Builders of small assembly and packaging machines need a cam indexer. This is a drive that turns the steady rotation of a geared motor into steps and rests of a dial plate. The dial carries work past eight stations for two shifts a day, in dust and oil mist at 10 to 40 °C. Tools reach the work only while it rests, so the dial must then stand firm without a brake.

The drive shaft runs level beneath the dial, whose axis is upright. A motor hub goes on one side and a sensor cam on the other. Both have 14 mm bores, 5 mm parallel keys and up to 30 mm of length. The dial has a 25 mm centre bore, six M5 screws on a 40 mm circle, and two opposite 5 mm dowels midway between screws on that circle. Customers bolt the unit down with M8 screws by whichever face suits them, always with the dial on top.

We expect to sell 600 a year. Our works turns, mills on up to five axes, grinds, cuts gears and assembles. Nearby suppliers offer castings in iron and light alloy, forgings, sheet work, welding, plastics, heat treatment and coating.

| Need | Target or limit |
|---|---|
| Motion | 8 stations, one step per input turn |
| Pace | 180 steps a minute |
| Rest | at least 20% of each cycle |
| Dial with fixtures | 0.16 kg m², plus 2 N m of friction |
| Load at the flange face | 1,000 N along the axis, 800 N across it |
| Play of the resting dial | none; wear taken up with dial and oil in place |
| Overall size | 180 mm over the shaft ends, 145 mm long, 135 mm high |
| Mass | 8 kg |
| Works cost | €700 |

# The design

## What the dial asks of the drive

Each step is 45°. The rest must fill 20% of a turn, which is 72°, so the index can take at most 288°. I use modified sine motion, whose peak acceleration factor is 5.53.

| Index / rest | Step time at 180/min | Inertia torque | Verdict |
|---|---|---|---|
| 180° / 180° | 0.167 s | 25 N m | twice the load for rest nobody asked for |
| 270° / 90° | 0.25 s | 0.16 · 5.53 · 0.785 / 0.25² = 11 N m | chosen |
| 300° / 60° | 0.278 s | 9 N m | only 17% rest |

With friction the dial needs 13 N m. I rate the unit at 15 N m, with 1,300 N along the axis and 1,000 N across it. The output's peak speed is 1.76 · 45/270 = 0.293 of the input's. Ideal input torque is therefore 15 · 0.293 = 4.4 N m, and I rate the input at 6.5 N m to allow for losses.

## Holding the dial without play

| Layout | For | Against |
|---|---|---|
| Plate cams on parallel shafts | simple flanks | needs a bevel pair to turn the corner |
| Barrel cam, rollers parallel to the output axis | right-angled | moving cam and rollers closer doesn't tighten the rib between parallel rollers |
| Waisted (globoidal) cam, radial rollers | right-angled; tapered rib tightens as the axes close | difficult flanks |

The third layout wins. At rest, two rollers 22.5° either side of the centre line straddle a straight stretch of rib, so the turret is locked both ways. The rib winds 420° round the cam, and its ends overlap in mid-index. There the outer two rollers guide and the middle one runs free. Each flank is 0.007 mm oversize: 0.005 takes up needle play and 0.002 is preload.

## Roller size and centre distance

Rollers of 13 mm have their middles 23.1 mm from the output axis. The force is 15,000 / 23.1 = 650 N, or 710 N at the worst pressure angle, atan(27.1 · 0.293 / 17.9) = 24°. The stud's 6 mm shank leaves the turret 5.1 mm below that force, so it bends at 710 · 5.1 / 21.2 = 171 MPa. Fatigue at the edge of its press fit must still be worked out.

Scaling everything to 10 mm rollers would raise the bending stress 2.2 times. Scaling to 16 mm would stretch the 130 mm case to 160 mm, past the limit.

The centre distance follows. The cam's waist has a radius of 15 mm, which leaves 2.3 mm over the keyway's corners. The stud heads sweep 29 mm, and 1 mm of clearance makes 45 mm.

## Taking up wear from outside

Matching each cam to its case would cost fitting time and would not help with wear. Instead, each input bearing sits in a holder whose bore is 0.4 mm off its spigot's centre. Turning both holders 17° moves the cam 0.4 · sin 17° = 0.12 mm. On the 22.5° flanks that takes up 0.045 mm a side. Six M4 screws in curved slots clamp each holder, and a peelable foil covers them. The holders' O-rings stay in their bores, so the oil stays in.

## Bearings that push their holders home

The output runs in two tapered roller bearings, back to back, with mid-planes 73.4 mm apart. The 1,000 N side load acts 19.5 mm above the upper one, giving 1,265 N there and 265 N below. Roller force can raise these to about 1,540 and 705 N. In this arrangement the upper cup presses its holder down onto the case and the lower cup presses its holder up against it. The holder screws carry no bearing thrust. Six M3 are enough on top, where tilt pulls a screw with 2 · 1,540 · 5.5 / (6 · 34) = 83 N against a proof load of 2,900 N (class 8.8).

The input's cups face the other way, so a threaded ring on each side sets preload from outside. Moving both rings the same way centres the rib. The 650 N thrust passes through one ring and holder to six screws, about 110 N each on top of the bearing preload.

The turret, 38 mm across, passes through the upper bearing's 40 mm bore. Flange and turret can then be one piece, with no joint between them. The rollers go in after the bearing.

## An iron case

Aluminium would save mass. But if the unit warms by 40 K, the axes of an aluminium case part by 45 · 11·10⁻⁶ · 40 = 0.020 mm more than the steel inside grows. That opens each flank by 0.008 mm, four times the preload. Iron follows steel closely, and 8 kg allows it.

A case milled from solid needs no pattern. However, the cam's chamber is 63 mm wide behind 60 mm bores, and a core forms that without extra cutting. At 600 a year the pattern serves the €700 aim.

## Materials and processes

| Piece | Material | Process and what it asks |
|---|---|---|
| Housing | cast iron | sand cast, machined, painted; draft, stock, opposed bores cut in one set-up |
| Cam | 42CrMo4 | turned, rib milled on five axes, nitrided; flanks and roots a ball cutter can reach |
| Input and output shafts | 42CrMo4, tempered | turned, milled, ground; grinding stock |
| Studs | 16MnCr5 | turned, case hardened, ground |
| Rollers | 100Cr6 | turned, hardened, ground |
| Holders, rings, cover | C45 | turned, drilled, eccentric holders' slots milled, blackened; spigot and seat in one chucking where they share an axis |
| Upper shim | DC01 | laser cut, ground at assembly to 0.3–0.7 mm |
| Slot covers | PET foil | die cut |

The cam takes about two hours of milling, an estimate to be tested. Nitriding distorts little, so cost favours lapping the rest flanks and polishing the others over buying a cam grinder.

Bought parts are three 30203 bearings and one 32908, needle cages, side plates, lip seals, O-rings, keys, screws, lock nut and washer, plugs, sight glass and grease nipple.

## Oil below, grease above

Oil stands 40 mm above the base and wets the cam and the undersides of the rollers. The upper bearing sits above it in a grease chamber, closed below by a lip 0.3 mm clear of the turret. The drain is in the far end, so oil can be changed with the unit bolted down by its base.

## Order of assembly

1. Key the warmed cam to its shaft and pass both through a side bore.
2. Fit eccentric holders, input bearings, rings, lock screws and seals.
3. Press the upper bearing onto the output shaft, pack it with grease and add its holder and nipple, then the studs with cages, rollers, side plates and set screws.
4. With the cam at rest and set back, lower this group onto the shim so that two rollers straddle the rib. Fit the screws, then the output seal over them.
5. Fit lower holder, bearing and lock nut; set the preload; close the cover.
6. Turn the eccentrics until play is gone, clamp them and cover the slots. Add plugs, glass, keys and oil.

## Check against the brief

| Target | Verdict |
|---|---|
| 8 stations, one step a turn | met, 360 / 8 = 45° a turn |
| 180 steps a minute | to be tested, with heating |
| Rest 20% | met, 25% |
| 0.16 kg m² plus friction | 13 N m against a 15 N m rating; two-shift life of studs, needles, bearings and flanks to be worked out, endurance to be tested |
| 1,000 N / 800 N | designed for 1,300 / 1,000 N; to be tested |
| No play | to be tested |
| Wear taken up in place | not shown: ±0.12 mm of cam movement, of which scatter may leave only 0.04 mm, or 0.015 mm a flank; expected wear to be worked out |
| Overall size | met, 160 × 130 × 120 mm against 180 × 145 × 135 mm |
| 8 kg | estimated 7.0 kg; to be weighed |
| €700 | not costed; quotes and shop hours to be added up before release; served by the cored casting, milled cam, turned holders and standard bearings |
| Hubs, dial, M8 fixing | hubs and dial met: 14 mm ends 34 mm long, 5 mm keys, 25 mm boss, six M5 and two 5 mm dowels on 40 mm; M8 in all six faces, but open on the limits below |
| Dust, oil mist, 10–40 °C | not shown: the lip seals lack a dust lip; seals with one must be chosen, then tested |

These weak spots stay open; buyers have yet to be asked about the limits on fixing, oil change and service:

- The M8 holes of a corner cross. Each keeps 12 mm of whole thread, and a corner takes one long screw at a time.
- A mounting plate on the far end needs a window for plugs and glass; one on top or on a side needs an opening for the holder there.
- Scatter in the parts may use 0.08 of the 0.12 mm adjustment, leaving little for wear. The output bore needs a closer position than 0.1 mm, or the holders more eccentricity.
- A jam dents the rib, so the machine needs a torque limiter, which the buyer must be asked to fit.
- A few millilitres of old oil stay under the lower bearing at each change, below the drain's edge.
- The upper holder's screws lie under the output seal, which must be renewed whenever that holder comes off.
- The rim between holder seat and near end narrows to 1.8 mm, and the case's edge chamfer thins it to 0.1 mm at the side face. It carries no bearing load but can chip, so the near end must be moved out before release.

design.py (build123d, millimetres) builds the pieces and their assembly, and ends with product, the parts list, where each made piece names the folder of its shop programs. Its other words: bodies: what moves as one, the first standing still; joins: how the copies of a body hold; joints: a tree, each at 0 in the pose drawn; followers: pushed along until they touch; order: each copy with the way it comes from, and how far; show: about six seconds of the product at work; stands: false if it is held, hung or bolted down; mounted: what a wall, door or bench holds; pushed: stays until it is moved on; carries: the load of its use; yearly: how many are made in a year; spec: the ratings, loads, sizes and flows of such a product; fills: oil, gas, sand, potting or vacuum in a vessel, not drawn; tolerances: datums, sizes and fits that matter, by piece.

FILE: design.py
"""Roller gear cam indexer with flange output: 45 mm centre distance, 8 stops, 270 degree index."""
from math import atan2, cos, degrees, hypot, pi, radians, sin, tan

from build123d import *


# Housing. The input axis runs along x at y = 0, the output axis stands at y = CENTRES.
CENTRES = 45
WIDTH, LENGTH, HEIGHT = 90, 130, 90
NEAR = -40
FAR, SIDE, AXIS_Z = NEAR + LENGTH, WIDTH / 2, HEIGHT / 2
EDGE = 1.5
RECESS_W, RECESS_DEPTH, RECESS_R = 50, 3, 8
TOP_RECESS_L, SIDE_RECESS_L = 38, 48
MOUNT_M, MOUNT_INSET = 8, 10
MOUNT_DEPTH = 20  # the holes of a corner cross, and this leaves each 1.5 d of whole thread
BASE_DOWEL_D, BASE_DOWEL_DEPTH, BASE_DOWEL_Y = 6, 8, 15
CAM_ROOM_D, CAM_ROOM_W, TURRET_ROOM_D, FLOOR_Z, ROOM_R = 63, 50, 62, 24, 3
PLUG_M, PLUG_PITCH, PLUG_SEAT_D, PLUG_SEAT_DEPTH = 10, 1, 15, 2
GLASS_M, GLASS_PITCH, GLASS_SEAT_D, GLASS_SEAT_DEPTH = 16, 1.5, 26, 2.5
DRAIN_Z, GLASS_Z, FILL_Z, PORT_DEPTH, DRAIN_DEPTH = 16, 40, 62, 18, 80

# Standard parts and shop standards
COARSE = {3: 0.5, 4: 0.7, 5: 0.8, 8: 1.25}  # ISO 261 pitches
CLEARANCE = {3: 3.4, 4: 4.5}  # ISO 273
BEARING_30203 = (17, 40, 13.25, 12, 11)  # ISO 355: bore, outside, width, cone, cup
BEARING_32908 = (40, 62, 15, 15, 12)
CAGE_ROOM_D, CAGE_ROOM = 33, 2  # behind the cup of a 30203
INPUT_SEAL, OUTPUT_SEAL = (16, 28, 7), (55, 75, 8)  # DIN 3760: shaft, bore, width
DRIVE_KEY = (5, 25, 3)  # DIN 6885: width and height, length, depth in the shaft
CAM_KEY = (6, 28, 3.5)
CORD, GROOVE_W, GROOVE_DEPTH = 1.5, 2, 1.15  # static O-rings
FINE, RELIEF_W = 1.5, 2.5  # the preload rings' thread and its run-out
SLIP, TIGHT, CONE_FIT = 0.03, 0.02, 0.014  # on the diameter; pressed cones sit on m5
DEBURR, BREAK, CHAMFER, SUNK = 0.2, 0.5, 1, 0.5
SHIM = 0.5  # sets the turret's height: ground at assembly to between 0.3 and 0.7

# Eccentric holders and preload rings; depths count from their faces, which lie sunk in the housing's sides
HOLDER_D, HOLDER_X = 76, SIDE - SUNK
HOLDER_FLANGE, HOLDER_SPIGOT_D, HOLDER_SPIGOT_END, HOLDER_GROOVE = 4.5, 60, 18, 11
HOLDER_NOSE_D, HOLDER_L, HOLDER_STEP = 48, 23, 8
ECCENTRIC, SWING = 0.4, 17  # a holder turns so many degrees each way, and moves the cam by 0.12
BORE_POSITION = 0.1  # the zone of the output bore, from the holders' bores
HOLDER_PCD, HOLDER_SCREWS, HOLDER_M, HOLDER_SCREW_L, HOLDER_THREAD = 68, 6, 4, 8, 7.5
POCKET_PCD, POCKET_W, POCKET_DEPTH, SPANNER_D, FOIL = 70, 10, 2.5, 3.2, 0.25
BORE_Z = AXIS_Z - ECCENTRIC
RING_M, RING_PCD, RING_SCREW_M = 56, 47, 5
RING_T, RING_L, RING_BORE, RING_SCREW_L, RING_RELIEF_D = 7, 12, 24, 6, 56.4

# Input shaft
INPUT_L, END_D, END_L = 160, 14, 34
JOURNAL_D, SMALL_CUP_D, SMALL_W = BEARING_30203[:3]
TRACK_D, TRACK_X, CONE_X = INPUT_SEAL[0], HOLDER_X - RING_L + 1, HOLDER_X - RING_L - SMALL_W
CAM_SEAT_D, COLLAR_D, CAM_HUB_D = 19, 24, 28

# Cam and followers; radii count from the output axis
STOPS, INDEX = 8, 270
STEP, DWELL = 360 / STOPS, 360 - INDEX
CAM_D, CAM_W, THROAT_R, ROOT_R, HUB_KEYWAY = 56, 35, 20.5, 30, 2.8
RIB_WRAP, RIB_FILLET, RIB_EASE, EASE = 420, 3, 15, 0.2
ROLLER_R, ROLLER_D, ROLLER_BORE, ROLLER_W, ROLLER_EDGE, ROLLER_PLAY = 19, 13, 10, 8, 0.3, 0.1
NEEDLE_PLAY, PRELOAD = 0.01, 0.002  # studs, needles and rollers are sorted into sets
OVERSIZE = NEEDLE_PLAY / 2 + PRELOAD  # of each flank, in dwell and index alike: the rollers have no backlash
RACE_D, STUD_D, STUD_SHANK, STUD_HEAD_D, STUD_HEAD = 7, 6, 10, 11.5, 1.2  # the shank is H7/r6
STUD_GROOVE_D, STUD_GROOVE_W, STUD_GROOVE_AT, STUD_SCREW_M, STUD_SCREW_L = 5.2, 3, 6.5, 4, 5
PULLER_M, PULLER_THREAD, PLATE_D, PLATE_T = 3, 5, 12, 1  # the side plate is a DIN 988 ring

# Output shaft; heights count from the base
BOSS_D, BOSS_H, FLANGE_D, FLANGE_Z, FLANGE_PCD = 25, 10, 55, 110, 40
FLANGE_M, FLANGE_HOLES, DOWEL_D = 5, 6, 5
FLANGE_T, FLANGE_THREAD, DOWEL_DEPTH, ABUTMENT_D, ABUTMENT_H = 12, 8, 8, 47, 2
TURRET_D, TURRET_Z, FLAT_R, FLAT_TOP = 38, 37, ROLLER_R - PLATE_T, 52
SHANK_D, SHANK_Z, TAIL_Z, NUT_PITCH, CENTRE_DEPTH = 19, 25, 4, 1, 3
NUT_D, NUT_H, WASHER_D, WASHER_RIM_D, WASHER_T = 28, 5, 32, 24, 1  # KM3 nut and MB3 washer
TABS, TAB_W, TAB_DEPTH, TAB_SLOT_W, TAB_SLOT_DEPTH = 11, 4, 1.5, 5, 2
BIG_JOURNAL_D, BIG_CUP_D, BIG_W = BEARING_32908[:3]
UPPER_CUP_Z, LOWER_CONE_Z = FLANGE_Z - FLANGE_T - BIG_W, 10.5
STUD_SCREW_R, STUD_HOLE = ROLLER_R - STUD_GROOVE_AT, STUD_SHANK - PLATE_T + 0.5

# Output holders and cover
UPPER_D, UPPER_H = 85, 19
UPPER_SPIGOT_D, UPPER_SPIGOT, UPPER_BORE, UPPER_GAP = 76, 10, 55, 0.2
UPPER_PCD, UPPER_SCREWS, UPPER_M, UPPER_SCREW_L, UPPER_THREAD, UPPER_POCKET_D = 68, 6, 3, 20, 6, 6
LIP_D, LIP_T, LIP_GAP, NIPPLE_D, NIPPLE_L, NIPPLE_H, GREASE_WAY_D = 59, 2.5, 0.3, 6, 6, 6.5, 2
UPPER_SEAT_Z, SEAL_SEAT = UPPER_CUP_Z + BEARING_32908[4], UPPER_H - SUNK - OUTPUT_SEAL[2]
LOWER_D, LOWER_T, LOWER_SPIGOT_D, LOWER_SPIGOT = 72, 4, 48, 18
GUTTER_Z, GUTTER_W, GUTTER_DEPTH, WEEP_Z, WEEP_D = 4.5, 6, 2, 3, 2.5
LOWER_PCD, LOWER_SCREWS, LOWER_M, LOWER_SCREW_L, LOWER_THREAD = 61, 4, 4, 16, 9.5
COVER_SPIGOT, COVER_BORE, COVER_FLOOR, COUNTERSINK_D = 5, 34, 2.5, 9.2
LOWER_SEAT_Z = SUNK + 2 * LOWER_T

UP = (Align.CENTER, Align.CENTER, Align.MIN)
DOWN = (Align.CENTER, Align.CENTER, Align.MAX)
FACES = {
    "top": Plane((0, NEAR + LENGTH / 2, HEIGHT), x_dir=(0, 1, 0), z_dir=(0, 0, 1)),
    "base": Plane((0, NEAR + LENGTH / 2, 0), x_dir=(0, 1, 0), z_dir=(0, 0, -1)),
    "right": Plane((SIDE, NEAR + LENGTH / 2, AXIS_Z), x_dir=(0, 1, 0), z_dir=(1, 0, 0)),
    "left": Plane((-SIDE, NEAR + LENGTH / 2, AXIS_Z), x_dir=(0, 1, 0), z_dir=(-1, 0, 0)),
    "near": Plane((0, NEAR, AXIS_Z), x_dir=(1, 0, 0), z_dir=(0, -1, 0)),
    "far": Plane((0, FAR, AXIS_Z), x_dir=(1, 0, 0), z_dir=(0, 1, 0)),
}
FACE_L = {name: WIDTH if name in ("near", "far") else LENGTH for name in FACES}
DRAIN_SEAT, FILL_SEAT = (Plane((0, FAR - RECESS_DEPTH - PLUG_SEAT_DEPTH, z), z_dir=(0, 1, 0)).location for z in (DRAIN_Z, FILL_Z))
GLASS_SEAT = Plane((0, FAR - RECESS_DEPTH - GLASS_SEAT_DEPTH, GLASS_Z), z_dir=(0, 1, 0)).location
SIDES = [Pos(Z=AXIS_Z) * Rot(Z=turn) * Plane.YZ.location * Pos(Z=HOLDER_X) for turn in (0, 180)]
SPIGOTS = [side * Pos(0, -ECCENTRIC) for side in SIDES]
CLAMPS = PolarLocations(HOLDER_PCD / 2, HOLDER_SCREWS, 90).locations


def section(*corners):
    """Half section of a round piece from (diameter, z) corners; a third number chamfers that corner."""
    with BuildSketch(Plane.XZ) as half:
        with BuildLine():
            Polyline([(d / 2, z) for d, z, *_ in corners], close=True)
        make_face()
        for d, z, *size in corners:
            if size:
                chamfer(half.vertices().sort_by_distance((d / 2, z, 0))[0], size[0])
    return half.sketch


def groove(d, z, width=GROOVE_W, depth=GROOVE_DEPTH):
    """Section of a groove in the diameter d, centred on z; as it stands, for an O-ring."""
    return section((d + 1, z - width / 2), (d + 1, z + width / 2), (d - 2 * depth, z + width / 2), (d - 2 * depth, z - width / 2))


def seat(corners):
    """The room inside a stepped bore."""
    with BuildPart() as room:
        revolve(section((0, corners[0][1]), *corners, (0, corners[-1][1])), Axis.Z)
    return room.part


def drilled(d, depth):
    """Blind hole down from z = 0, with the point of a 140 degree drill."""
    with BuildPart() as hole:
        revolve(section((0, 0), (d, 0), (d, -depth), (0, -depth - d / 2 * tan(radians(20)))), Axis.Z)
    return hole.part


def mouth(d):
    """The countersink that breaks the rim of a hole."""
    return seat([(d + 2 * DEBURR, 0), (d, -DEBURR)])


def drill_depth(m, depth):
    return depth + 2 * COARSE[m]


def tapped(m, depth):
    with BuildPart() as hole:
        add(drilled(m - COARSE[m], drill_depth(m, depth)))
        Cylinder(m / 2, depth, align=DOWN)
    return hole.part


def recess(name, stock=0):
    """The cast recess of one face, in that face's plane; stock carries its sloping sides further out."""
    length, at = {"top": (TOP_RECESS_L, -1), "base": (TOP_RECESS_L, -1), "right": (SIDE_RECESS_L, 1), "left": (SIDE_RECESS_L, 1)}.get(name, (WIDTH, 0))
    with BuildPart() as hollow:
        with BuildSketch(Plane.XY.offset(stock)):
            with Locations((at * LENGTH / 2, 0)):
                RectangleRounded(2 * (length + stock), RECESS_W + 2 * stock, RECESS_R + stock, rotation=90 * (name == "near"))
        extrude(amount=-RECESS_DEPTH - stock, taper=45)
    return hollow.part


def chambers():
    """The cored room for cam and turret."""
    with BuildPart() as cam_room:
        with Locations(Plane.YZ * Pos(0, BORE_Z)):
            Cylinder(CAM_ROOM_D / 2, CAM_ROOM_W)
        fillet(cam_room.edges().filter_by(GeomType.CIRCLE), ROOM_R)
    with BuildPart() as room:
        with Locations((0, CENTRES, FLOOR_Z)):
            Cylinder(TURRET_ROOM_D / 2, HEIGHT - FLOOR_Z, align=UP)
        fillet(room.edges().sort_by(Axis.Z)[0], ROOM_R)
        add(cam_room.part)
    return room.part


SIDE_RECESS_D, LOWER_RECESS_D = HOLDER_D + 0.4, LOWER_D + 1
SIDE_SEAT = [(SIDE_RECESS_D + 2 * DEBURR, SUNK), (SIDE_RECESS_D, SUNK - DEBURR), (SIDE_RECESS_D, -HOLDER_FLANGE),
             (HOLDER_SPIGOT_D, -HOLDER_FLANGE, BREAK), (HOLDER_SPIGOT_D, CAM_ROOM_W / 2 - ROOM_R - HOLDER_X)]
UPPER_SEAT = [(UPPER_SPIGOT_D + 2 * BREAK, HEIGHT), (UPPER_SPIGOT_D, HEIGHT - BREAK), (UPPER_SPIGOT_D, HEIGHT - UPPER_SPIGOT - SHIM)]
LOWER_SEAT = [(LOWER_RECESS_D + 2 * BREAK, 0), (LOWER_RECESS_D, BREAK), (LOWER_RECESS_D, LOWER_SEAT_Z), (LOWER_SPIGOT_D + 2 * GROOVE_W, LOWER_SEAT_Z),
              (LOWER_SPIGOT_D + 2 * GROOVE_W, LOWER_SEAT_Z + GROOVE_DEPTH), (LOWER_SPIGOT_D, LOWER_SEAT_Z + GROOVE_DEPTH), (LOWER_SPIGOT_D, FLOOR_Z + ROOM_R)]


def make_housing():
    with BuildPart() as housing:
        with Locations((0, NEAR + LENGTH / 2, AXIS_Z)):
            Box(WIDTH, LENGTH, HEIGHT)
        chamfer(housing.edges(), EDGE)
        for name, face in FACES.items():
            add(face * recess(name), mode=Mode.SUBTRACT)
        add(chambers(), mode=Mode.SUBTRACT)
        # Seats and screw holes of the four holders
        with Locations(*SPIGOTS):
            add(seat(SIDE_SEAT), mode=Mode.SUBTRACT)
            with Locations((0, 0, -HOLDER_FLANGE)), Locations(*CLAMPS):
                add(tapped(HOLDER_M, HOLDER_THREAD), mode=Mode.SUBTRACT)
        with Locations((0, CENTRES)):
            add([seat(UPPER_SEAT), seat(LOWER_SEAT)], mode=Mode.SUBTRACT)
        with Locations((0, CENTRES, HEIGHT - UPPER_SPIGOT - SHIM)), PolarLocations(UPPER_PCD / 2, UPPER_SCREWS):
            add(tapped(UPPER_M, UPPER_THREAD), mode=Mode.SUBTRACT)
        with Locations(Plane((0, CENTRES, LOWER_SEAT_Z), z_dir=(0, 0, -1))), PolarLocations(LOWER_PCD / 2, LOWER_SCREWS, 45):
            add(tapped(LOWER_M, LOWER_THREAD), mode=Mode.SUBTRACT)
        # Mounting holes in all six faces, and dowel holes in the base
        for name, face in FACES.items():
            with Locations(face), GridLocations(FACE_L[name] - 2 * MOUNT_INSET, WIDTH - 2 * MOUNT_INSET, 2, 2):
                add([tapped(MOUNT_M, MOUNT_DEPTH), mouth(MOUNT_M)], mode=Mode.SUBTRACT)
        with Locations(Plane((0, BASE_DOWEL_Y, 0), x_dir=(1, 0, 0), z_dir=(0, 0, -1))), GridLocations(WIDTH - 2 * MOUNT_INSET, 0, 2, 1):
            add([drilled(BASE_DOWEL_D, BASE_DOWEL_DEPTH), mouth(BASE_DOWEL_D)], mode=Mode.SUBTRACT)
        # Oil ports in the far end; the drain runs on past the lower holder to the floor of the cam's room
        with Locations(DRAIN_SEAT, FILL_SEAT):
            Cylinder(PLUG_SEAT_D / 2, RECESS_DEPTH + PLUG_SEAT_DEPTH, align=UP, mode=Mode.SUBTRACT)
            Cylinder(PLUG_M / 2, PORT_DEPTH, align=DOWN, mode=Mode.SUBTRACT)
        with Locations(DRAIN_SEAT):
            add(drilled(PLUG_M - PLUG_PITCH, DRAIN_DEPTH), mode=Mode.SUBTRACT)
        with Locations(GLASS_SEAT):
            Cylinder(GLASS_SEAT_D / 2, RECESS_DEPTH + GLASS_SEAT_DEPTH, align=UP, mode=Mode.SUBTRACT)
            Cylinder(GLASS_M / 2, PORT_DEPTH, align=DOWN, mode=Mode.SUBTRACT)
    return housing.part


HOLDER_OUTSIDE = [(HOLDER_NOSE_D, -HOLDER_L), (HOLDER_SPIGOT_D - SLIP, -HOLDER_SPIGOT_END), (HOLDER_SPIGOT_D - SLIP, -HOLDER_FLANGE),
                  (HOLDER_D, -HOLDER_FLANGE), (HOLDER_D, 0, 0.3)]
HOLDER_INSIDE = [(RING_M, 0), (RING_M, -HOLDER_STEP), (SMALL_CUP_D, -HOLDER_STEP, BREAK), (SMALL_CUP_D, -HOLDER_L)]


def curved_slots(pcd, width):
    """One round each clamp screw, as long as the holder's swing."""
    with BuildSketch() as slots:
        for at in CLAMPS:
            SlotArc(CenterArc((0, 0), pcd / 2, at.orientation.Z - SWING, 2 * SWING, mode=Mode.PRIVATE), width)
    return slots.sketch


def make_eccentric_holder():
    """The spigot lies ECCENTRIC below the bore. A pin spanner turns the holder to set the mesh, and the screws in its slots clamp it."""
    with BuildPart() as holder:
        with BuildPart(mode=Mode.PRIVATE) as outside:
            revolve(section((0, -HOLDER_L), *HOLDER_OUTSIDE, (0, 0)), Axis.Z)
            revolve(groove(HOLDER_SPIGOT_D, -HOLDER_GROOVE), Axis.Z, mode=Mode.SUBTRACT)
            extrude(curved_slots(POCKET_PCD, POCKET_W), POCKET_DEPTH, (0, 0, -1), mode=Mode.SUBTRACT)
            extrude(curved_slots(HOLDER_PCD, CLEARANCE[HOLDER_M]), HOLDER_FLANGE, (0, 0, -1), mode=Mode.SUBTRACT)
            with PolarLocations(HOLDER_PCD / 2, 2):
                Hole(SPANNER_D / 2)
        with Locations((0, -ECCENTRIC)):
            add(outside.part)
        add(seat(HOLDER_INSIDE), mode=Mode.SUBTRACT)
        with Locations((0, 0, -HOLDER_STEP)):
            Cylinder(RING_RELIEF_D / 2, RELIEF_W, align=UP, mode=Mode.SUBTRACT)
    return holder.part


SLOT_COVER_BORE = RING_M + 1


def make_slot_cover():
    """Self-adhesive foil on the holder's face: it keeps dirt out of the slots, and is peeled off to reset the mesh."""
    with BuildPart() as cover:
        Cylinder(HOLDER_D / 2, FOIL, align=UP)
        Hole(SLOT_COVER_BORE / 2)
    return cover.part


RING_OUTSIDE = [(SMALL_CUP_D - SLIP, -RING_L, 0.3), (SMALL_CUP_D - SLIP, -RING_T), (RING_M, -RING_T, CHAMFER), (RING_M, 0, CHAMFER)]
RING_INSIDE = [(INPUT_SEAL[1], 0, BREAK), (INPUT_SEAL[1], -INPUT_SEAL[2]), (RING_BORE, -INPUT_SEAL[2]),
               (RING_BORE, CAGE_ROOM - RING_L), (CAGE_ROOM_D, CAGE_ROOM - RING_L), (CAGE_ROOM_D, -RING_L)]
RING_GROOVE = RING_L - GROOVE_W


def make_preload_ring():
    """Its four holes take a pin spanner, and then the lock screws."""
    with BuildPart() as ring:
        revolve(section(*RING_OUTSIDE, *RING_INSIDE), Axis.Z)
        revolve(groove(SMALL_CUP_D, -RING_GROOVE), Axis.Z, mode=Mode.SUBTRACT)
        with PolarLocations(RING_PCD / 2, 4):
            Hole(RING_SCREW_M / 2)
    return ring.part


SHIM_D = UPPER_SPIGOT_D - 0.5


def make_upper_shim():
    with BuildPart() as shim:
        with BuildSketch():
            Circle(SHIM_D / 2)
            Circle(TURRET_ROOM_D / 2, mode=Mode.SUBTRACT)
            with PolarLocations(UPPER_PCD / 2, UPPER_SCREWS):
                Circle(CLEARANCE[UPPER_M] / 2, mode=Mode.SUBTRACT)
        extrude(amount=SHIM)
    return shim.part


INPUT_END = [(END_D, INPUT_L / 2, CHAMFER), (END_D, INPUT_L / 2 - END_L), (TRACK_D, INPUT_L / 2 - END_L - CHAMFER),
             (TRACK_D, TRACK_X), (JOURNAL_D + CONE_FIT, TRACK_X - CHAMFER)]
INPUT_COLLAR = [(JOURNAL_D + CONE_FIT, CONE_X), (COLLAR_D, CONE_X), (COLLAR_D, CAM_W / 2)]
INPUT_SEAT = [(CAM_SEAT_D + TIGHT, CAM_W / 2), (CAM_SEAT_D + TIGHT, 2.5 - CONE_X), (JOURNAL_D + CONE_FIT, 0.5 - CONE_X)]


def make_input_shaft():
    """Both ends take a 14 mm hub with a DIN 6885 key. The cones pass clear over the seals' tracks."""
    with BuildPart() as shaft:
        other_end = [(d, -z, *rest) for d, z, *rest in reversed(INPUT_END)]
        revolve(section((0, INPUT_L / 2), *INPUT_END, *INPUT_COLLAR, *INPUT_SEAT, *other_end, (0, -INPUT_L / 2)), Axis.Z)
        width, length, depth = DRIVE_KEY
        with BuildSketch(Plane.YZ.offset(END_D / 2 - depth)):
            with GridLocations(0, INPUT_L, 1, 2):
                SlotOverall(2 * length, width - TIGHT, rotation=90)
        extrude(amount=width, mode=Mode.SUBTRACT)
        width, length, depth = CAM_KEY
        with BuildSketch(Plane.YZ.offset(CAM_SEAT_D / 2 - depth)):
            SlotOverall(length, width - TIGHT, rotation=90)
        extrude(amount=width, mode=Mode.SUBTRACT)
    return shaft.part


def modified_sine(t):
    """The share of a step that is done at the share t of the index."""
    if t > 0.5:
        return 1 - modified_sine(1 - t)
    if t < 1 / 8:
        return (pi * t - sin(4 * pi * t) / 4) / (4 + pi) if t > 0 else 0
    return (2 + pi * t - 9 / 4 * sin((pi + 4 * pi * t) / 3)) / (4 + pi)


def turret_angle(turn):
    """Degrees of output at so many degrees of input, both from the middle of the dwell."""
    return STEP * modified_sine((abs(turn) - DWELL / 2) / INDEX) * (1 if turn > 0 else -1)


def flank_point(angle, side, r):
    """(radius, z) in the cam's section at that angle where the roller on that side touches, r from the output axis."""
    # In mid-index the outer two rollers guide; the flanks that face the middle one fall back early and leave it free.
    eased_by = 180 if side * angle > 0 else RIB_WRAP / 2
    reach = ROLLER_D / 2 - OVERSIZE + EASE * modified_sine(1 + (abs(angle) - eased_by) / RIB_EASE)
    turn = -angle
    for _ in range(6):
        roller = radians(turret_angle(turn) + side * STEP / 2)
        pressure = atan2(r * (turret_angle(turn + 0.5) - turret_angle(turn - 0.5)), CENTRES - r * cos(roller))
        across, along = -side * reach * cos(pressure), -side * reach * sin(pressure)
        x, z = CENTRES - r * cos(roller) + across * sin(roller), r * sin(roller) + across * cos(roller)
        turn = degrees(atan2(along, x)) - angle
    return hypot(x, along), z


def rib_section(angle):
    """Two flanks, whose root fillets run out just inside the drum."""
    flanks = {side: [flank_point(angle, side, ROLLER_R - 1 + k * (ROLLER_W + 1) / 5) for k in range(6)] for side in (1, -1)}
    middle = radians(turret_angle(-angle))
    keel = (CENTRES - (ROOT_R + 2) * cos(middle), (ROOT_R + 2) * sin(middle))
    with BuildSketch(Plane.XZ.rotated((0, 0, angle))) as rib:
        with BuildLine():
            Line(flanks[1][0], flanks[-1][0])
            for side, points in flanks.items():
                flank = Spline(points)
                leg = flank % 1 * RIB_FILLET
                root = Bezier(flank @ 1, flank @ 1 + leg, flank @ 1 + leg + leg.rotate(Axis.Z, -side * 85))
                Line(root @ 1, keel)
        make_face()
    return rib.sketch


def globoid(radius):
    """Half section of the cam's drum, waisted to that radius about the output axis."""
    with BuildSketch(Plane.XZ) as drum:
        Rectangle(CAM_D / 2, CAM_W, align=(Align.MIN, Align.CENTER))
        with Locations((CENTRES, 0)):
            Circle(radius, mode=Mode.SUBTRACT)
    return drum.sketch


CAM_BORE = [(CAM_SEAT_D + 2 * BREAK, CAM_W / 2), (CAM_SEAT_D, CAM_W / 2 - BREAK), (CAM_SEAT_D, -CONE_X)]


def make_cam():
    """Left-hand globoidal cam: one tapered rib, straight in the dwell, whose eased ends overlap in mid-index."""
    with BuildPart() as cam:
        loft([rib_section(angle).face() for angle in range(-RIB_WRAP // 2, RIB_WRAP // 2 + 1, 6)])
        revolve(globoid(THROAT_R), Axis.Z, mode=Mode.INTERSECT)
        revolve(globoid(ROOT_R), Axis.Z)
        with Locations((0, 0, -CONE_X)):
            Cylinder(CAM_HUB_D / 2, CONE_X, align=UP)
        add(seat(CAM_BORE), mode=Mode.SUBTRACT)
        Box(CAM_SEAT_D / 2 + HUB_KEYWAY, CAM_KEY[0], 2 * CONE_X, align=(Align.MIN, Align.CENTER, Align.CENTER), mode=Mode.SUBTRACT)
    return cam.part


OUTPUT_TAIL = [(JOURNAL_D, TAIL_Z, 0.7), (JOURNAL_D, SHANK_Z), (SHANK_D, SHANK_Z + CHAMFER), (SHANK_D, TURRET_Z), (TURRET_D, TURRET_Z, BREAK),
               (TURRET_D, UPPER_CUP_Z - 2), (BIG_JOURNAL_D + CONE_FIT, UPPER_CUP_Z - 1), (BIG_JOURNAL_D + CONE_FIT, FLANGE_Z - FLANGE_T),
               (ABUTMENT_D, FLANGE_Z - FLANGE_T), (FLANGE_D, FLANGE_Z - FLANGE_T + ABUTMENT_H)]
OUTPUT_HEAD = [(FLANGE_D, FLANGE_Z, CHAMFER), (BOSS_D, FLANGE_Z), (BOSS_D, FLANGE_Z + BOSS_H, CHAMFER)]
NUT_RELIEF = (JOURNAL_D, LOWER_CONE_Z + 1, 2, 0.8)
TAB_SLOT_Z = LOWER_CONE_Z + TAB_SLOT_W / 2 + 0.5
FOLLOWERS = [Rot(Z=STEP * (k + 0.5)) * Plane.YZ.location * Pos(0, AXIS_Z, ROLLER_R) for k in range(STOPS)]


def make_output_shaft():
    """Flange, turret and journals in one; the turret passes through the upper bearing, and a puller gets behind its cone."""
    with BuildPart() as shaft:
        revolve(section((0, TAIL_Z + CENTRE_DEPTH), (2 * CENTRE_DEPTH * tan(radians(30)), TAIL_Z), *OUTPUT_TAIL, *OUTPUT_HEAD, (0, FLANGE_Z + BOSS_H)), Axis.Z)
        revolve(groove(*NUT_RELIEF), Axis.Z, mode=Mode.SUBTRACT)
        with Locations(*FOLLOWERS), Locations((0, 0, -PLATE_T)):
            with Locations((0, FLAT_TOP - AXIS_Z)):
                Box(TURRET_D / 2, FLAT_TOP - TURRET_Z, 1, align=(Align.CENTER, Align.MAX, Align.MIN), mode=Mode.SUBTRACT)
            Hole(STUD_D / 2, STUD_HOLE)
        with Locations((0, 0, TURRET_Z)), PolarLocations(STUD_SCREW_R, STOPS, STEP / 2):
            Cylinder(STUD_SCREW_M / 2, AXIS_Z - TURRET_Z, align=UP, mode=Mode.SUBTRACT)
        with Locations((0, 0, FLANGE_Z)):
            with PolarLocations(FLANGE_PCD / 2, FLANGE_HOLES):
                add([tapped(FLANGE_M, FLANGE_THREAD), mouth(FLANGE_M)], mode=Mode.SUBTRACT)
            with PolarLocations(FLANGE_PCD / 2, 2, 90):
                add([drilled(DOWEL_D, DOWEL_DEPTH), mouth(DOWEL_D)], mode=Mode.SUBTRACT)
        with BuildSketch(Plane.YZ.offset(JOURNAL_D / 2 - TAB_SLOT_DEPTH)):
            SlotOverall(2 * TAB_SLOT_Z, TAB_SLOT_W, rotation=90)
        extrude(amount=TAB_SLOT_W, mode=Mode.SUBTRACT)
    return shaft.part


STUD_NECK = ROLLER_W + 2 * ROLLER_PLAY
STUD_GROUND = [(STUD_D + TIGHT, -STUD_SHANK, BREAK), (STUD_D + TIGHT, 0), (RACE_D, 0), (RACE_D, STUD_NECK), (STUD_HEAD_D, STUD_NECK)]
STUD_TOP = (STUD_HEAD_D, STUD_NECK + STUD_HEAD, 0.3)
STUD_GROOVE = (STUD_D, -STUD_GROOVE_AT, STUD_GROOVE_W, (STUD_D - STUD_GROOVE_D) / 2)


def make_stud():
    """Its shoulder seats on the side plate, which sets the roller's end play; the thread in its head takes a puller."""
    with BuildPart() as stud:
        revolve(section((0, -STUD_SHANK), *STUD_GROUND, STUD_TOP, (0, STUD_NECK + STUD_HEAD)), Axis.Z)
        fillet(stud.edges().filter_by_position(Axis.Z, STUD_NECK, STUD_NECK).sort_by(SortBy.LENGTH)[0], BREAK)
        revolve(groove(*STUD_GROOVE), Axis.Z, mode=Mode.SUBTRACT)
        with Locations((0, 0, STUD_NECK + STUD_HEAD)):
            add(tapped(PULLER_M, PULLER_THREAD), mode=Mode.SUBTRACT)
    return stud.part


def make_roller():
    with BuildPart() as roller:
        Cylinder(ROLLER_D / 2, ROLLER_W, align=UP)
        chamfer(roller.edges().filter_by(GeomType.CIRCLE), ROLLER_EDGE)
        Hole((ROLLER_BORE + NEEDLE_PLAY) / 2)
    return roller.part


UPPER_OUTSIDE = [(LIP_D, -UPPER_SPIGOT - LIP_T, BREAK), (LIP_D, -UPPER_SPIGOT), (UPPER_SPIGOT_D - SLIP, -UPPER_SPIGOT, BREAK),
                 (UPPER_SPIGOT_D - SLIP, UPPER_GAP), (UPPER_D, UPPER_GAP), (UPPER_D, UPPER_H, CHAMFER)]
UPPER_INSIDE = [(OUTPUT_SEAL[1], UPPER_H, BREAK), (OUTPUT_SEAL[1], SEAL_SEAT), (UPPER_PCD, SEAL_SEAT), (UPPER_PCD, UPPER_SEAT_Z - HEIGHT),
                (BIG_CUP_D, UPPER_SEAT_Z - HEIGHT), (BIG_CUP_D, UPPER_CUP_Z - HEIGHT), (UPPER_BORE, UPPER_CUP_Z - HEIGHT), (UPPER_BORE, -UPPER_SPIGOT),
                (TURRET_D + 2 * LIP_GAP, -UPPER_SPIGOT), (TURRET_D + 2 * LIP_GAP, -UPPER_SPIGOT - LIP_T)]
NIPPLE_SEAT = Plane((0, UPPER_D / 2, NIPPLE_H), z_dir=(0, 1, 0))


def make_upper_holder():
    """A grease chamber for the large bearing: fed under the seal from the nipple, and closed below by a lip round the turret."""
    with BuildPart() as holder:
        revolve(section(*UPPER_OUTSIDE, *UPPER_INSIDE), Axis.Z)
        revolve(groove(UPPER_SPIGOT_D, -UPPER_SPIGOT / 2), Axis.Z, mode=Mode.SUBTRACT)
        with Locations((0, 0, UPPER_SEAT_Z - HEIGHT)), PolarLocations(UPPER_PCD / 2, UPPER_SCREWS):
            Hole(CLEARANCE[UPPER_M] / 2)
            Cylinder(UPPER_POCKET_D / 2, UPPER_H, align=UP, mode=Mode.SUBTRACT)
        with Locations(NIPPLE_SEAT):
            add(drilled(NIPPLE_D, NIPPLE_L + 1), mode=Mode.SUBTRACT)
            Cylinder(GREASE_WAY_D / 2, 2 * NIPPLE_L, align=DOWN, mode=Mode.SUBTRACT)
    return holder.part


LOWER_CUP = LOWER_CONE_Z + SMALL_W - LOWER_SEAT_Z
LOWER_OUTSIDE = [(LOWER_D, -LOWER_T, BREAK), (LOWER_D, 0), (LOWER_SPIGOT_D - SLIP, 0), (LOWER_SPIGOT_D - SLIP, LOWER_SPIGOT, EDGE)]
LOWER_INSIDE = [(CAGE_ROOM_D, LOWER_SPIGOT), (CAGE_ROOM_D, LOWER_CUP), (SMALL_CUP_D, LOWER_CUP), (SMALL_CUP_D, -LOWER_T, BREAK)]


def make_lower_holder():
    """The gutter leads the oil round it to the drain, and the weep holes empty the bearing's well."""
    with BuildPart() as holder:
        revolve(section(*LOWER_OUTSIDE, *LOWER_INSIDE), Axis.Z)
        revolve(groove(LOWER_SPIGOT_D, GUTTER_Z, GUTTER_W, GUTTER_DEPTH), Axis.Z, mode=Mode.SUBTRACT)
        with Locations(Plane.ZX * Pos(WEEP_Z, 0)):
            Hole(WEEP_D / 2)
        with PolarLocations(LOWER_PCD / 2, LOWER_SCREWS, 45):
            Hole(CLEARANCE[LOWER_M] / 2)
    return holder.part


COVER_OUTSIDE = [(LOWER_D, -LOWER_T, BREAK), (LOWER_D, 0), (SMALL_CUP_D - SLIP, 0), (SMALL_CUP_D - SLIP, COVER_SPIGOT, BREAK)]
COVER_INSIDE = [(COVER_BORE, COVER_SPIGOT), (COVER_BORE, COVER_FLOOR - LOWER_T), (0, COVER_FLOOR - LOWER_T)]


def make_cover():
    with BuildPart() as cover:
        revolve(section((0, -LOWER_T), *COVER_OUTSIDE, *COVER_INSIDE), Axis.Z)
        revolve(groove(SMALL_CUP_D, COVER_SPIGOT / 2), Axis.Z, mode=Mode.SUBTRACT)
        with Locations(Plane((0, 0, -LOWER_T), z_dir=(0, 0, -1))), PolarLocations(LOWER_PCD / 2, LOWER_SCREWS, 45):
            CounterSinkHole(CLEARANCE[LOWER_M] / 2, COUNTERSINK_D / 2, counter_sink_angle=90)
    return cover.part


# Bought parts: their outer sizes, with rollers, needles, seal springs, valve ball and filter left out

def make_bearing(bore, outside, width, cone_w, cup_w):
    """Cone with its rollers, its back on z = 0, and cup, its back on z = width."""
    wide, narrow = outside - 0.15 * (outside - bore), outside - 0.35 * (outside - bore)
    rib, shoulder = (bore + outside) / 2, width - cup_w
    with BuildPart() as cone:
        revolve(section((bore, 0, BREAK), (rib, 0), (wide - 0.1, shoulder), (narrow - 0.1 + (wide - narrow) * 2 / cup_w, width - 2),
                        (rib - 4, cone_w), (bore, cone_w)), Axis.Z)
    with BuildPart() as cup:
        revolve(section((wide, shoulder), (outside, shoulder), (outside, width, BREAK), (narrow, width)), Axis.Z)
    return cone.part, cup.part


def make_seal(shaft, bore, width):
    """Closed face on z = 0, lip below."""
    with BuildPart() as seal:
        revolve(section((shaft, 0), (bore, 0, 0.3), (bore, -width), (bore - 3, -width), (bore - 3, -2), (shaft + 4, -2),
                        (shaft + 4, 1 - width), (shaft + 1, 1 - width), (shaft, 2 - width)), Axis.Z)
    return seal.part


def make_o_ring(bore):
    with BuildPart() as ring:
        Torus((bore + CORD) / 2, CORD / 2)
    return ring.part


def make_key(width, length, square_end=False):
    with BuildPart() as key:
        with BuildSketch():
            SlotOverall(length, width)
            if square_end:
                Rectangle(length / 2, width, align=(Align.MIN, Align.CENTER))
        extrude(amount=width)
        if square_end:
            chamfer(key.edges().group_by(Axis.X)[-1].sort_by(Axis.Z)[-1], CHAMFER)
    return key.part


def make_cage():
    with BuildPart() as cage:
        Cylinder(ROLLER_BORE / 2, ROLLER_W, align=UP)
        Hole(RACE_D / 2)
        chamfer(cage.edges().filter_by(GeomType.CIRCLE).group_by(SortBy.RADIUS)[0], BREAK)
    return cage.part


def make_side_plate():
    with BuildPart() as plate:
        Cylinder(PLATE_D / 2, PLATE_T, align=DOWN)
        Hole(STUD_D / 2 + SLIP)
    return plate.part


def make_nipple():
    """Its serrated shank is oversize for the hole."""
    shank = NIPPLE_D + 0.05
    with BuildPart() as nipple:
        revolve(section((0, -NIPPLE_L), (shank, -NIPPLE_L, BREAK), (shank, 0), (NIPPLE_D - 2, 0), (0, -1.5)), Axis.Z)
    return nipple.part


def make_screw(m, length, socket, head=()):
    """Shank down from z = 0; head: its corners from the shank outward and up."""
    top = head[-1][1] if head else 0
    with BuildPart() as screw:
        revolve(section((0, -length), (m, -length, 0.12 * m), *(head or [(m, 0)]), (0, top)), Axis.Z)
        with BuildSketch(Plane.XY.offset(top)):
            RegularPolygon(socket / 2, 6, major_radius=False)
        extrude(amount=-0.7 * socket, mode=Mode.SUBTRACT)
    return screw.part


def make_plug(vent=0):
    """DIN 908; the breather has a vent through it."""
    with BuildPart() as plug:
        add(make_screw(PLUG_M, 8, 5, [(PLUG_M, 0), (14, 0), (14, 3)]))
        if vent:
            Hole(vent / 2)
    return plug.part


def make_lock_nut():
    with BuildPart() as nut:
        Cylinder(NUT_D / 2, NUT_H, align=DOWN)
        Hole(JOURNAL_D / 2)
        with PolarLocations(NUT_D / 2, 4):
            Box(TAB_W, TAB_W, NUT_H, align=DOWN, mode=Mode.SUBTRACT)
    return nut.part


def make_tab_washer():
    """The inner tab lies in the shaft's slot; one of the outer tabs is bent into the nut."""
    with BuildPart() as washer:
        with BuildSketch():
            Circle(WASHER_RIM_D / 2)
            for k in range(TABS):
                Rectangle(WASHER_D / 2 if k else WASHER_RIM_D / 2 + WASHER_T, TAB_W - 0.2, rotation=360 * k / TABS, align=(Align.MIN, Align.CENTER))
            Circle(JOURNAL_D / 2 + 0.05, mode=Mode.SUBTRACT)
            with Locations((JOURNAL_D / 2, 0)):
                Rectangle(2 * TAB_DEPTH, TAB_W)
        extrude(amount=-WASHER_T)
        with Locations(((WASHER_RIM_D + WASHER_T) / 2, 0)):
            Box(WASHER_T, TAB_W - 0.2, (WASHER_D - WASHER_RIM_D) / 2, align=DOWN)
    return washer.part


def make_sight_glass():
    with BuildPart() as glass:
        with BuildSketch():
            RegularPolygon(19 / 2, 6, major_radius=False)
        extrude(amount=5)
        Cylinder(GLASS_M / 2, 7, align=DOWN)
    return glass.part

# Places
INPUT = Pos(Z=AXIS_Z) * Plane.YZ.location
OUTPUT = Pos(Y=CENTRES)

if __name__ == "__main__":
    holder, ring, slot_cover = make_eccentric_holder(), make_preload_ring(), make_slot_cover()
    stud, roller, cage, side_plate = make_stud(), make_roller(), make_cage(), make_side_plate()
    small_cone, small_cup = make_bearing(*BEARING_30203)
    big_cone, big_cup = make_bearing(*BEARING_32908)
    input_seal, drive_key, small_o_ring, holder_o_ring = make_seal(*INPUT_SEAL), make_key(*DRIVE_KEY[:2], True), make_o_ring(37), make_o_ring(57)
    ring_screw, stud_screw = make_screw(RING_SCREW_M, RING_SCREW_L, 2.5), make_screw(STUD_SCREW_M, STUD_SCREW_L, 2)
    holder_screw = make_screw(HOLDER_M, HOLDER_SCREW_L, 2.5, [(HOLDER_M, 0), (7.6, 0), (7.6, 0.4), (6.2, 1.4), (3.4, 2.2)])
    upper_screw = make_screw(UPPER_M, UPPER_SCREW_L, 2.5, [(UPPER_M, 0), (5.5, 0), (5.5, 3)])
    lower_screw = make_screw(LOWER_M, LOWER_SCREW_L, 2.5, [(LOWER_M, -2.48), (8.96, 0)])
    small_bearings = [*(side * Pos(Z=CONE_X - HOLDER_X) for side in SIDES), OUTPUT * Pos(Z=LOWER_CONE_Z)]
    big_bearing = OUTPUT * Pos(Z=FLANGE_Z - FLANGE_T) * Rot(X=180)
    key_seat = Pos(Z=AXIS_Z) * Rot(X=-90)
    assembly = Compound(children=[
        Location() * make_housing(),  # Housing-1
        INPUT * make_input_shaft(),  # Input shaft-1
        INPUT * make_cam(),  # Cam-1
        key_seat * Pos(Z=CAM_SEAT_D / 2 - CAM_KEY[2]) * make_key(*CAM_KEY[:2]),  # Cam key-1
        *[key_seat * Rot(Z=turn) * Pos((INPUT_L - DRIVE_KEY[1]) / 2, 0, END_D / 2 - DRIVE_KEY[2]) * drive_key for turn in (0, 180)],  # Drive key
        *[side * holder for side in SIDES],  # Eccentric holder
        *[spigot * Pos(Z=-HOLDER_GROOVE) * holder_o_ring for spigot in SPIGOTS],  # Holder O-ring
        *[spigot * Pos(Z=-POCKET_DEPTH) * at * holder_screw for spigot in SPIGOTS for at in CLAMPS],  # Holder screw
        *[spigot * slot_cover for spigot in SPIGOTS],  # Slot cover
        *[side * ring for side in SIDES],  # Preload ring
        *[side * Pos(Z=RING_SCREW_L - HOLDER_STEP) * at * ring_screw for side in SIDES for at in PolarLocations(RING_PCD / 2, 4)],  # Ring lock screw
        *[side * input_seal for side in SIDES],  # Input seal
        *[at * small_o_ring for at in (*(side * Pos(Z=-RING_GROOVE) for side in SIDES), OUTPUT * Pos(Z=SUNK + LOWER_T + COVER_SPIGOT / 2))],  # Small O-ring
        *[at * small_cone for at in small_bearings],  # Small bearing cone
        *[at * small_cup for at in small_bearings],  # Small bearing cup
        OUTPUT * make_output_shaft(),  # Output shaft-1
        *[OUTPUT * at * stud for at in FOLLOWERS],  # Stud
        *[OUTPUT * at * side_plate for at in FOLLOWERS],  # Side plate
        *[OUTPUT * at * Pos(Z=ROLLER_PLAY) * cage for at in FOLLOWERS],  # Needle cage
        *[OUTPUT * at * Pos(Z=ROLLER_PLAY) * roller for at in FOLLOWERS],  # Roller
        *[OUTPUT * at * Pos(0, -STUD_GROOVE_D / 2 - STUD_SCREW_L, -STUD_GROOVE_AT) * Rot(X=90) * stud_screw for at in FOLLOWERS],  # Stud screw
        big_bearing * big_cone,  # Large bearing cone-1
        big_bearing * big_cup,  # Large bearing cup-1
        OUTPUT * Pos(Z=HEIGHT) * make_upper_holder(),  # Upper holder-1
        OUTPUT * Pos(Z=HEIGHT) * NIPPLE_SEAT.location * Pos(Z=-0.2) * make_nipple(),  # Grease nipple-1
        OUTPUT * Pos(Z=HEIGHT - UPPER_SPIGOT - SHIM) * make_upper_shim(),  # Upper shim-1
        OUTPUT * Pos(Z=HEIGHT - UPPER_SPIGOT / 2) * make_o_ring(73),  # Upper O-ring-1
        *[OUTPUT * Pos(Z=UPPER_SEAT_Z) * at * upper_screw for at in PolarLocations(UPPER_PCD / 2, UPPER_SCREWS)],  # Upper screw
        OUTPUT * Pos(Z=HEIGHT + UPPER_H - SUNK) * make_seal(*OUTPUT_SEAL),  # Output seal-1
        OUTPUT * Pos(Z=LOWER_SEAT_Z) * make_lower_holder(),  # Lower holder-1
        OUTPUT * Pos(Z=LOWER_SEAT_Z + GROOVE_DEPTH / 2) * make_o_ring(LOWER_SPIGOT_D),  # Lower O-ring-1
        OUTPUT * Pos(Z=LOWER_CONE_Z) * make_tab_washer(),  # Tab washer-1
        OUTPUT * Pos(Z=LOWER_CONE_Z - WASHER_T) * make_lock_nut(),  # Lock nut-1
        OUTPUT * Pos(Z=SUNK + LOWER_T) * make_cover(),  # Cover-1
        *[OUTPUT * Pos(Z=SUNK) * at * Rot(X=180) * lower_screw for at in PolarLocations(LOWER_PCD / 2, LOWER_SCREWS, 45)],  # Cover screw
        DRAIN_SEAT * make_plug(),  # Drain plug-1
        FILL_SEAT * make_plug(vent=1.5),  # Breather plug-1
        GLASS_SEAT * make_sight_glass(),  # Sight glass-1
    ])


def copies(name, count):
    return [f"{name}-{k + 1}" for k in range(count)]


def made(folder, material, finish, *threads):
    return {"folder": folder, "material": material, "finish": finish, **({"threads": list(threads)} if threads else {})}


def thread(male, d, pitch, start, end):
    return {"male": male, "d": d, "pitch": pitch, "from": start, "to": end}


def put(names, way, travel):
    return {"put": [names] if isinstance(names, str) else names, "from": list(way), "travel": travel}


def o_ring(name):
    return {"put": [name], "in_place": "opened"}


ABOVE, BELOW = (0, 0, 1), (0, 0, -1)
RADIAL = [tuple(Plane(at).z_dir) for at in FOLLOWERS]
RUBBER = {"material": "rubber NBR", "finish": "black rubber"}
PLUG = {"material": "steel C45", "finish": "zinc steel", "threads": [thread(True, PLUG_M, PLUG_PITCH, [0, 0, 0], [0, 0, -8])]}

product = {
    "name": "Roller gear cam indexer, flange output, size 45",
    "yearly": 600,
    "pieces": {
        "Housing": made("housing", "cast iron", "#c4c4b8 paint"),
        "Input shaft": made("input_shaft", "alloy steel 42CrMo4", "steel"),
        "Cam": made("cam", "alloy steel 42CrMo4", "steel"),
        "Output shaft": made("output_shaft", "alloy steel 42CrMo4", "steel"),
        "Stud": made("stud", "case-hardening steel 16MnCr5", "steel"),
        "Roller": made("roller", "bearing steel 100Cr6", "steel"),
        "Eccentric holder": made("eccentric_holder", "steel C45", "blackened steel", thread(False, RING_M, FINE, [0, 0, 0], [0, 0, RELIEF_W - HOLDER_STEP])),
        "Slot cover": made("slot_cover", "PET", "black plastic"),
        "Preload ring": made("preload_ring", "steel C45", "blackened steel", thread(True, RING_M, FINE, [0, 0, 0], [0, 0, -RING_T])),
        "Upper holder": made("upper_holder", "steel C45", "blackened steel"),
        "Lower holder": made("lower_holder", "steel C45", "blackened steel"),
        "Cover": made("cover", "steel C45", "blackened steel"),
        "Upper shim": made("upper_shim", "steel DC01", "steel"),
        **{f"Small bearing {part}": {"bought": "tapered roller bearing 30203, 17 x 40 x 13.25", "material": "bearing steel 100Cr6", "finish": "steel"} for part in ("cone", "cup")},
        **{f"Large bearing {part}": {"bought": "tapered roller bearing 32908, 40 x 62 x 15", "material": "bearing steel 100Cr6", "finish": "steel"} for part in ("cone", "cup")},
        "Needle cage": {"bought": "needle roller bearing cage K 7 x 10 x 8", "material": "bearing steel 100Cr6", "finish": "steel"},
        "Side plate": {"bought": "hardened shim ring DIN 988 6 x 12 x 1", "material": "spring steel", "finish": "steel"},
        "Input seal": {"bought": "radial shaft lip seal DIN 3760 16 x 28 x 7", **RUBBER},
        "Output seal": {"bought": "radial shaft lip seal DIN 3760 55 x 75 x 8", **RUBBER},
        "Small O-ring": {"bought": "ORING 37x1.5", **RUBBER},
        "Lower O-ring": {"bought": "ORING 48x1.5", **RUBBER},
        "Holder O-ring": {"bought": "ORING 57x1.5", **RUBBER},
        "Upper O-ring": {"bought": "ORING 73x1.5", **RUBBER},
        "Cam key": {"bought": "parallel key DIN 6885 A 6 x 6 x 28", "material": "steel C45", "finish": "steel"},
        "Drive key": {"bought": "parallel key DIN 6885 AB 5 x 5 x 25", "material": "steel C45", "finish": "steel"},
        "Ring lock screw": {"bought": "ISO4026 M5x6", "finish": "zinc steel"},
        "Stud screw": {"bought": "ISO4026 M4x5"},
        "Holder screw": {"bought": "ISO7380 M4x8"},
        "Upper screw": {"bought": "ISO4762 M3x20"},
        "Cover screw": {"bought": "ISO10642 M4x16"},
        "Lock nut": {"bought": "lock nut KM3 M17x1", "material": "steel C45", "finish": "steel", "threads": [thread(False, JOURNAL_D, NUT_PITCH, [0, 0, 0], [0, 0, -NUT_H])]},
        "Tab washer": {"bought": "tab washer MB3", "material": "steel DC01", "finish": "steel"},
        "Drain plug": {"bought": "screw plug DIN 908 M10x1 with captive seal", **PLUG},
        "Breather plug": {"bought": "vented filler plug M10x1 with sintered filter and captive seal", **PLUG},
        "Grease nipple": {"bought": "flush press-in grease nipple 6 x 6 with ball valve", "material": "brass C360", "finish": "brass"},
        "Sight glass": {"bought": "oil sight glass M16x1.5 with captive seal", "material": "PC", "finish": "clear", "threads": [thread(True, GLASS_M, GLASS_PITCH, [0, 0, 0], [0, 0, -7])]},
    },
    "bodies": {
        "frame": ["Housing-1"],
        "input": ["Input shaft-1", "Cam-1", "Cam key-1", *copies("Drive key", 2), *copies("Small bearing cone", 2)],
        "output": ["Output shaft-1", *copies("Stud", STOPS), *copies("Stud screw", STOPS), *copies("Needle cage", STOPS), *copies("Side plate", STOPS),
                   "Large bearing cone-1", "Small bearing cone-3", "Tab washer-1", "Lock nut-1"],
        **{f"roller {k + 1}": [f"Roller-{k + 1}"] for k in range(STOPS)},
    },
    # The cam is shrunk on warm, the seals are drawn as squeezed, and the set screws have thread locker
    "joins": [
        ["Cam-1", "Input shaft-1", "press"], ["Cam key-1", "Input shaft-1", "press"],
        *([key, "Input shaft-1", "press"] for key in copies("Drive key", 2)),
        *([cone, "Input shaft-1", "press"] for cone in copies("Small bearing cone", 2)),
        *([f"Input seal-{k}", f"Preload ring-{k}", "press"] for k in (1, 2)),
        *([stud, "Output shaft-1", "press"] for stud in copies("Stud", STOPS)),
        ["Large bearing cone-1", "Output shaft-1", "press"], ["Output seal-1", "Upper holder-1", "press"], ["Grease nipple-1", "Upper holder-1", "press"],
        *([f"Slot cover-{k}", f"Eccentric holder-{k}", "glue"] for k in (1, 2)),
    ],
    "joints": [
        {"name": "input", "type": "hinge", "on": "frame", "moves": "input", "at": [0, 0, AXIS_Z], "axis": [1, 0, 0]},
        {"name": "output", "type": "hinge", "on": "frame", "moves": "output", "at": [0, CENTRES, AXIS_Z], "axis": [0, 0, 1]},
        *({"name": f"roller {k}", "type": "hinge", "on": "output", "moves": f"roller {k}", "at": [0, CENTRES, AXIS_Z], "axis": way} for k, way in enumerate(RADIAL, 1)),
    ],
    "followers": [{"joint": "output", "between": [r, "Cam-1"], "pushed": True} for r in copies("Roller", STOPS)],
    # O-rings are stretched into their grooves; the turret goes in with the eccentrics backed off, and the mesh is set before the slots are covered
    "order": [
        put("Housing-1", ABOVE, 0),
        {"group": "camshaft", "steps": [put("Input shaft-1", ABOVE, 0), put("Cam key-1", (0, 1, 0), 10), put("Cam-1", (-1, 0, 0), 110)]},
        put("@camshaft", (1, 0, 0), 140),
        *(step for k, way in ((1, (1, 0, 0)), (2, (-1, 0, 0))) for step in (
            {"group": f"holder {k}", "steps": [put(f"Eccentric holder-{k}", way, 0), o_ring(f"Holder O-ring-{k}")]},
            put(f"@holder {k}", way, 70),
            put(copies("Holder screw", HOLDER_SCREWS * k)[-HOLDER_SCREWS:], way, 15),
            put([f"Small bearing cone-{k}", f"Small bearing cup-{k}"], way, 70),
            {"group": f"ring {k}", "steps": [put(f"Preload ring-{k}", way, 0), o_ring(f"Small O-ring-{k}")]},
            put(f"@ring {k}", way, 60),
            put(copies("Ring lock screw", 8)[4 * k - 4:4 * k], way, 15),
            put(f"Input seal-{k}", way, 50))),
        {"group": "turret", "steps": [
            put("Output shaft-1", ABOVE, 0),
            put(["Large bearing cone-1", "Large bearing cup-1"], BELOW, 100),
            put("Upper holder-1", BELOW, 110), o_ring("Upper O-ring-1"), put("Grease nipple-1", (0, 1, 0), 10),
            *(step for k, way in enumerate(RADIAL, 1) for step in (
                {"group": f"follower {k}", "steps": [put(f"Stud-{k}", way, 0), *(put(f"{name}-{k}", [-v for v in way], 20) for name in ("Needle cage", "Roller", "Side plate"))]},
                put(f"@follower {k}", way, 15))),
            put(copies("Stud screw", STOPS), BELOW, 40)]},
        put("Upper shim-1", ABOVE, 20),
        put("@turret", ABOVE, 95),
        put(copies("Upper screw", UPPER_SCREWS), ABOVE, 40),
        put("Output seal-1", ABOVE, 25),
        {"group": "lower holder", "steps": [put("Lower holder-1", BELOW, 0), o_ring("Lower O-ring-1")]},
        put("@lower holder", BELOW, 30),
        put(["Small bearing cone-3", "Small bearing cup-3"], BELOW, 30),
        put("Tab washer-1", BELOW, 15), put("Lock nut-1", BELOW, 15),
        {"group": "cover", "steps": [put("Cover-1", BELOW, 0), o_ring("Small O-ring-3")]},
        put("@cover", BELOW, 15),
        put(copies("Cover screw", LOWER_SCREWS), BELOW, 20),
        put("Slot cover-1", (1, 0, 0), 50), put("Slot cover-2", (-1, 0, 0), 50),
        put(["Drain plug-1", "Sight glass-1", "Breather plug-1"], (0, 1, 0), 15),
        put(copies("Drive key", 2), (0, 1, 0), 10),
    ],
    "show": [{"move": {"input": 1440}, "seconds": 6, "steady": True}],
    "carries": [{"on": ["Output shaft-1"], "newtons": 1300}],
    "fills": [{"in": "Housing-1", "of": "mineral oil", "litres": 0.085}, {"in": "Upper holder-1", "of": "lithium grease", "litres": 0.015}],
    "tolerances": {"Housing": {"features": [{"at": [UPPER_SPIGOT_D / 2, CENTRES, HEIGHT - UPPER_SPIGOT / 2], "size": "H7", "position": BORE_POSITION}]}},
    "spec": {
        "size": [INPUT_L, LENGTH, FLANGE_Z + BOSS_H],
        "grams": 7000,
        "work": [{"drive": "input", "by": "motor", "out": "output", "travel": STEP, "newtons": 15000, "rated": 6500}],
        "loads": [{"joint": "output", "newton_metres": 15}, {"joint": "input", "newton_metres": 6.5},
                  {"on": "Output shaft-1", "newtons": 1000, "way": [1, 0, 0], "at": [0, CENTRES, FLANGE_Z]}],
        "mates": [*(["Input shaft-1", "keyed shaft 14", [way * (INPUT_L / 2 - END_L), 0, AXIS_Z], [way, 0, 0]] for way in (1, -1)),
                  ["Output shaft-1", "PCD 40"], ["Housing-1", "M8"]],
    },
    "stands": False,
    "mounted": ["Housing-1"],
}
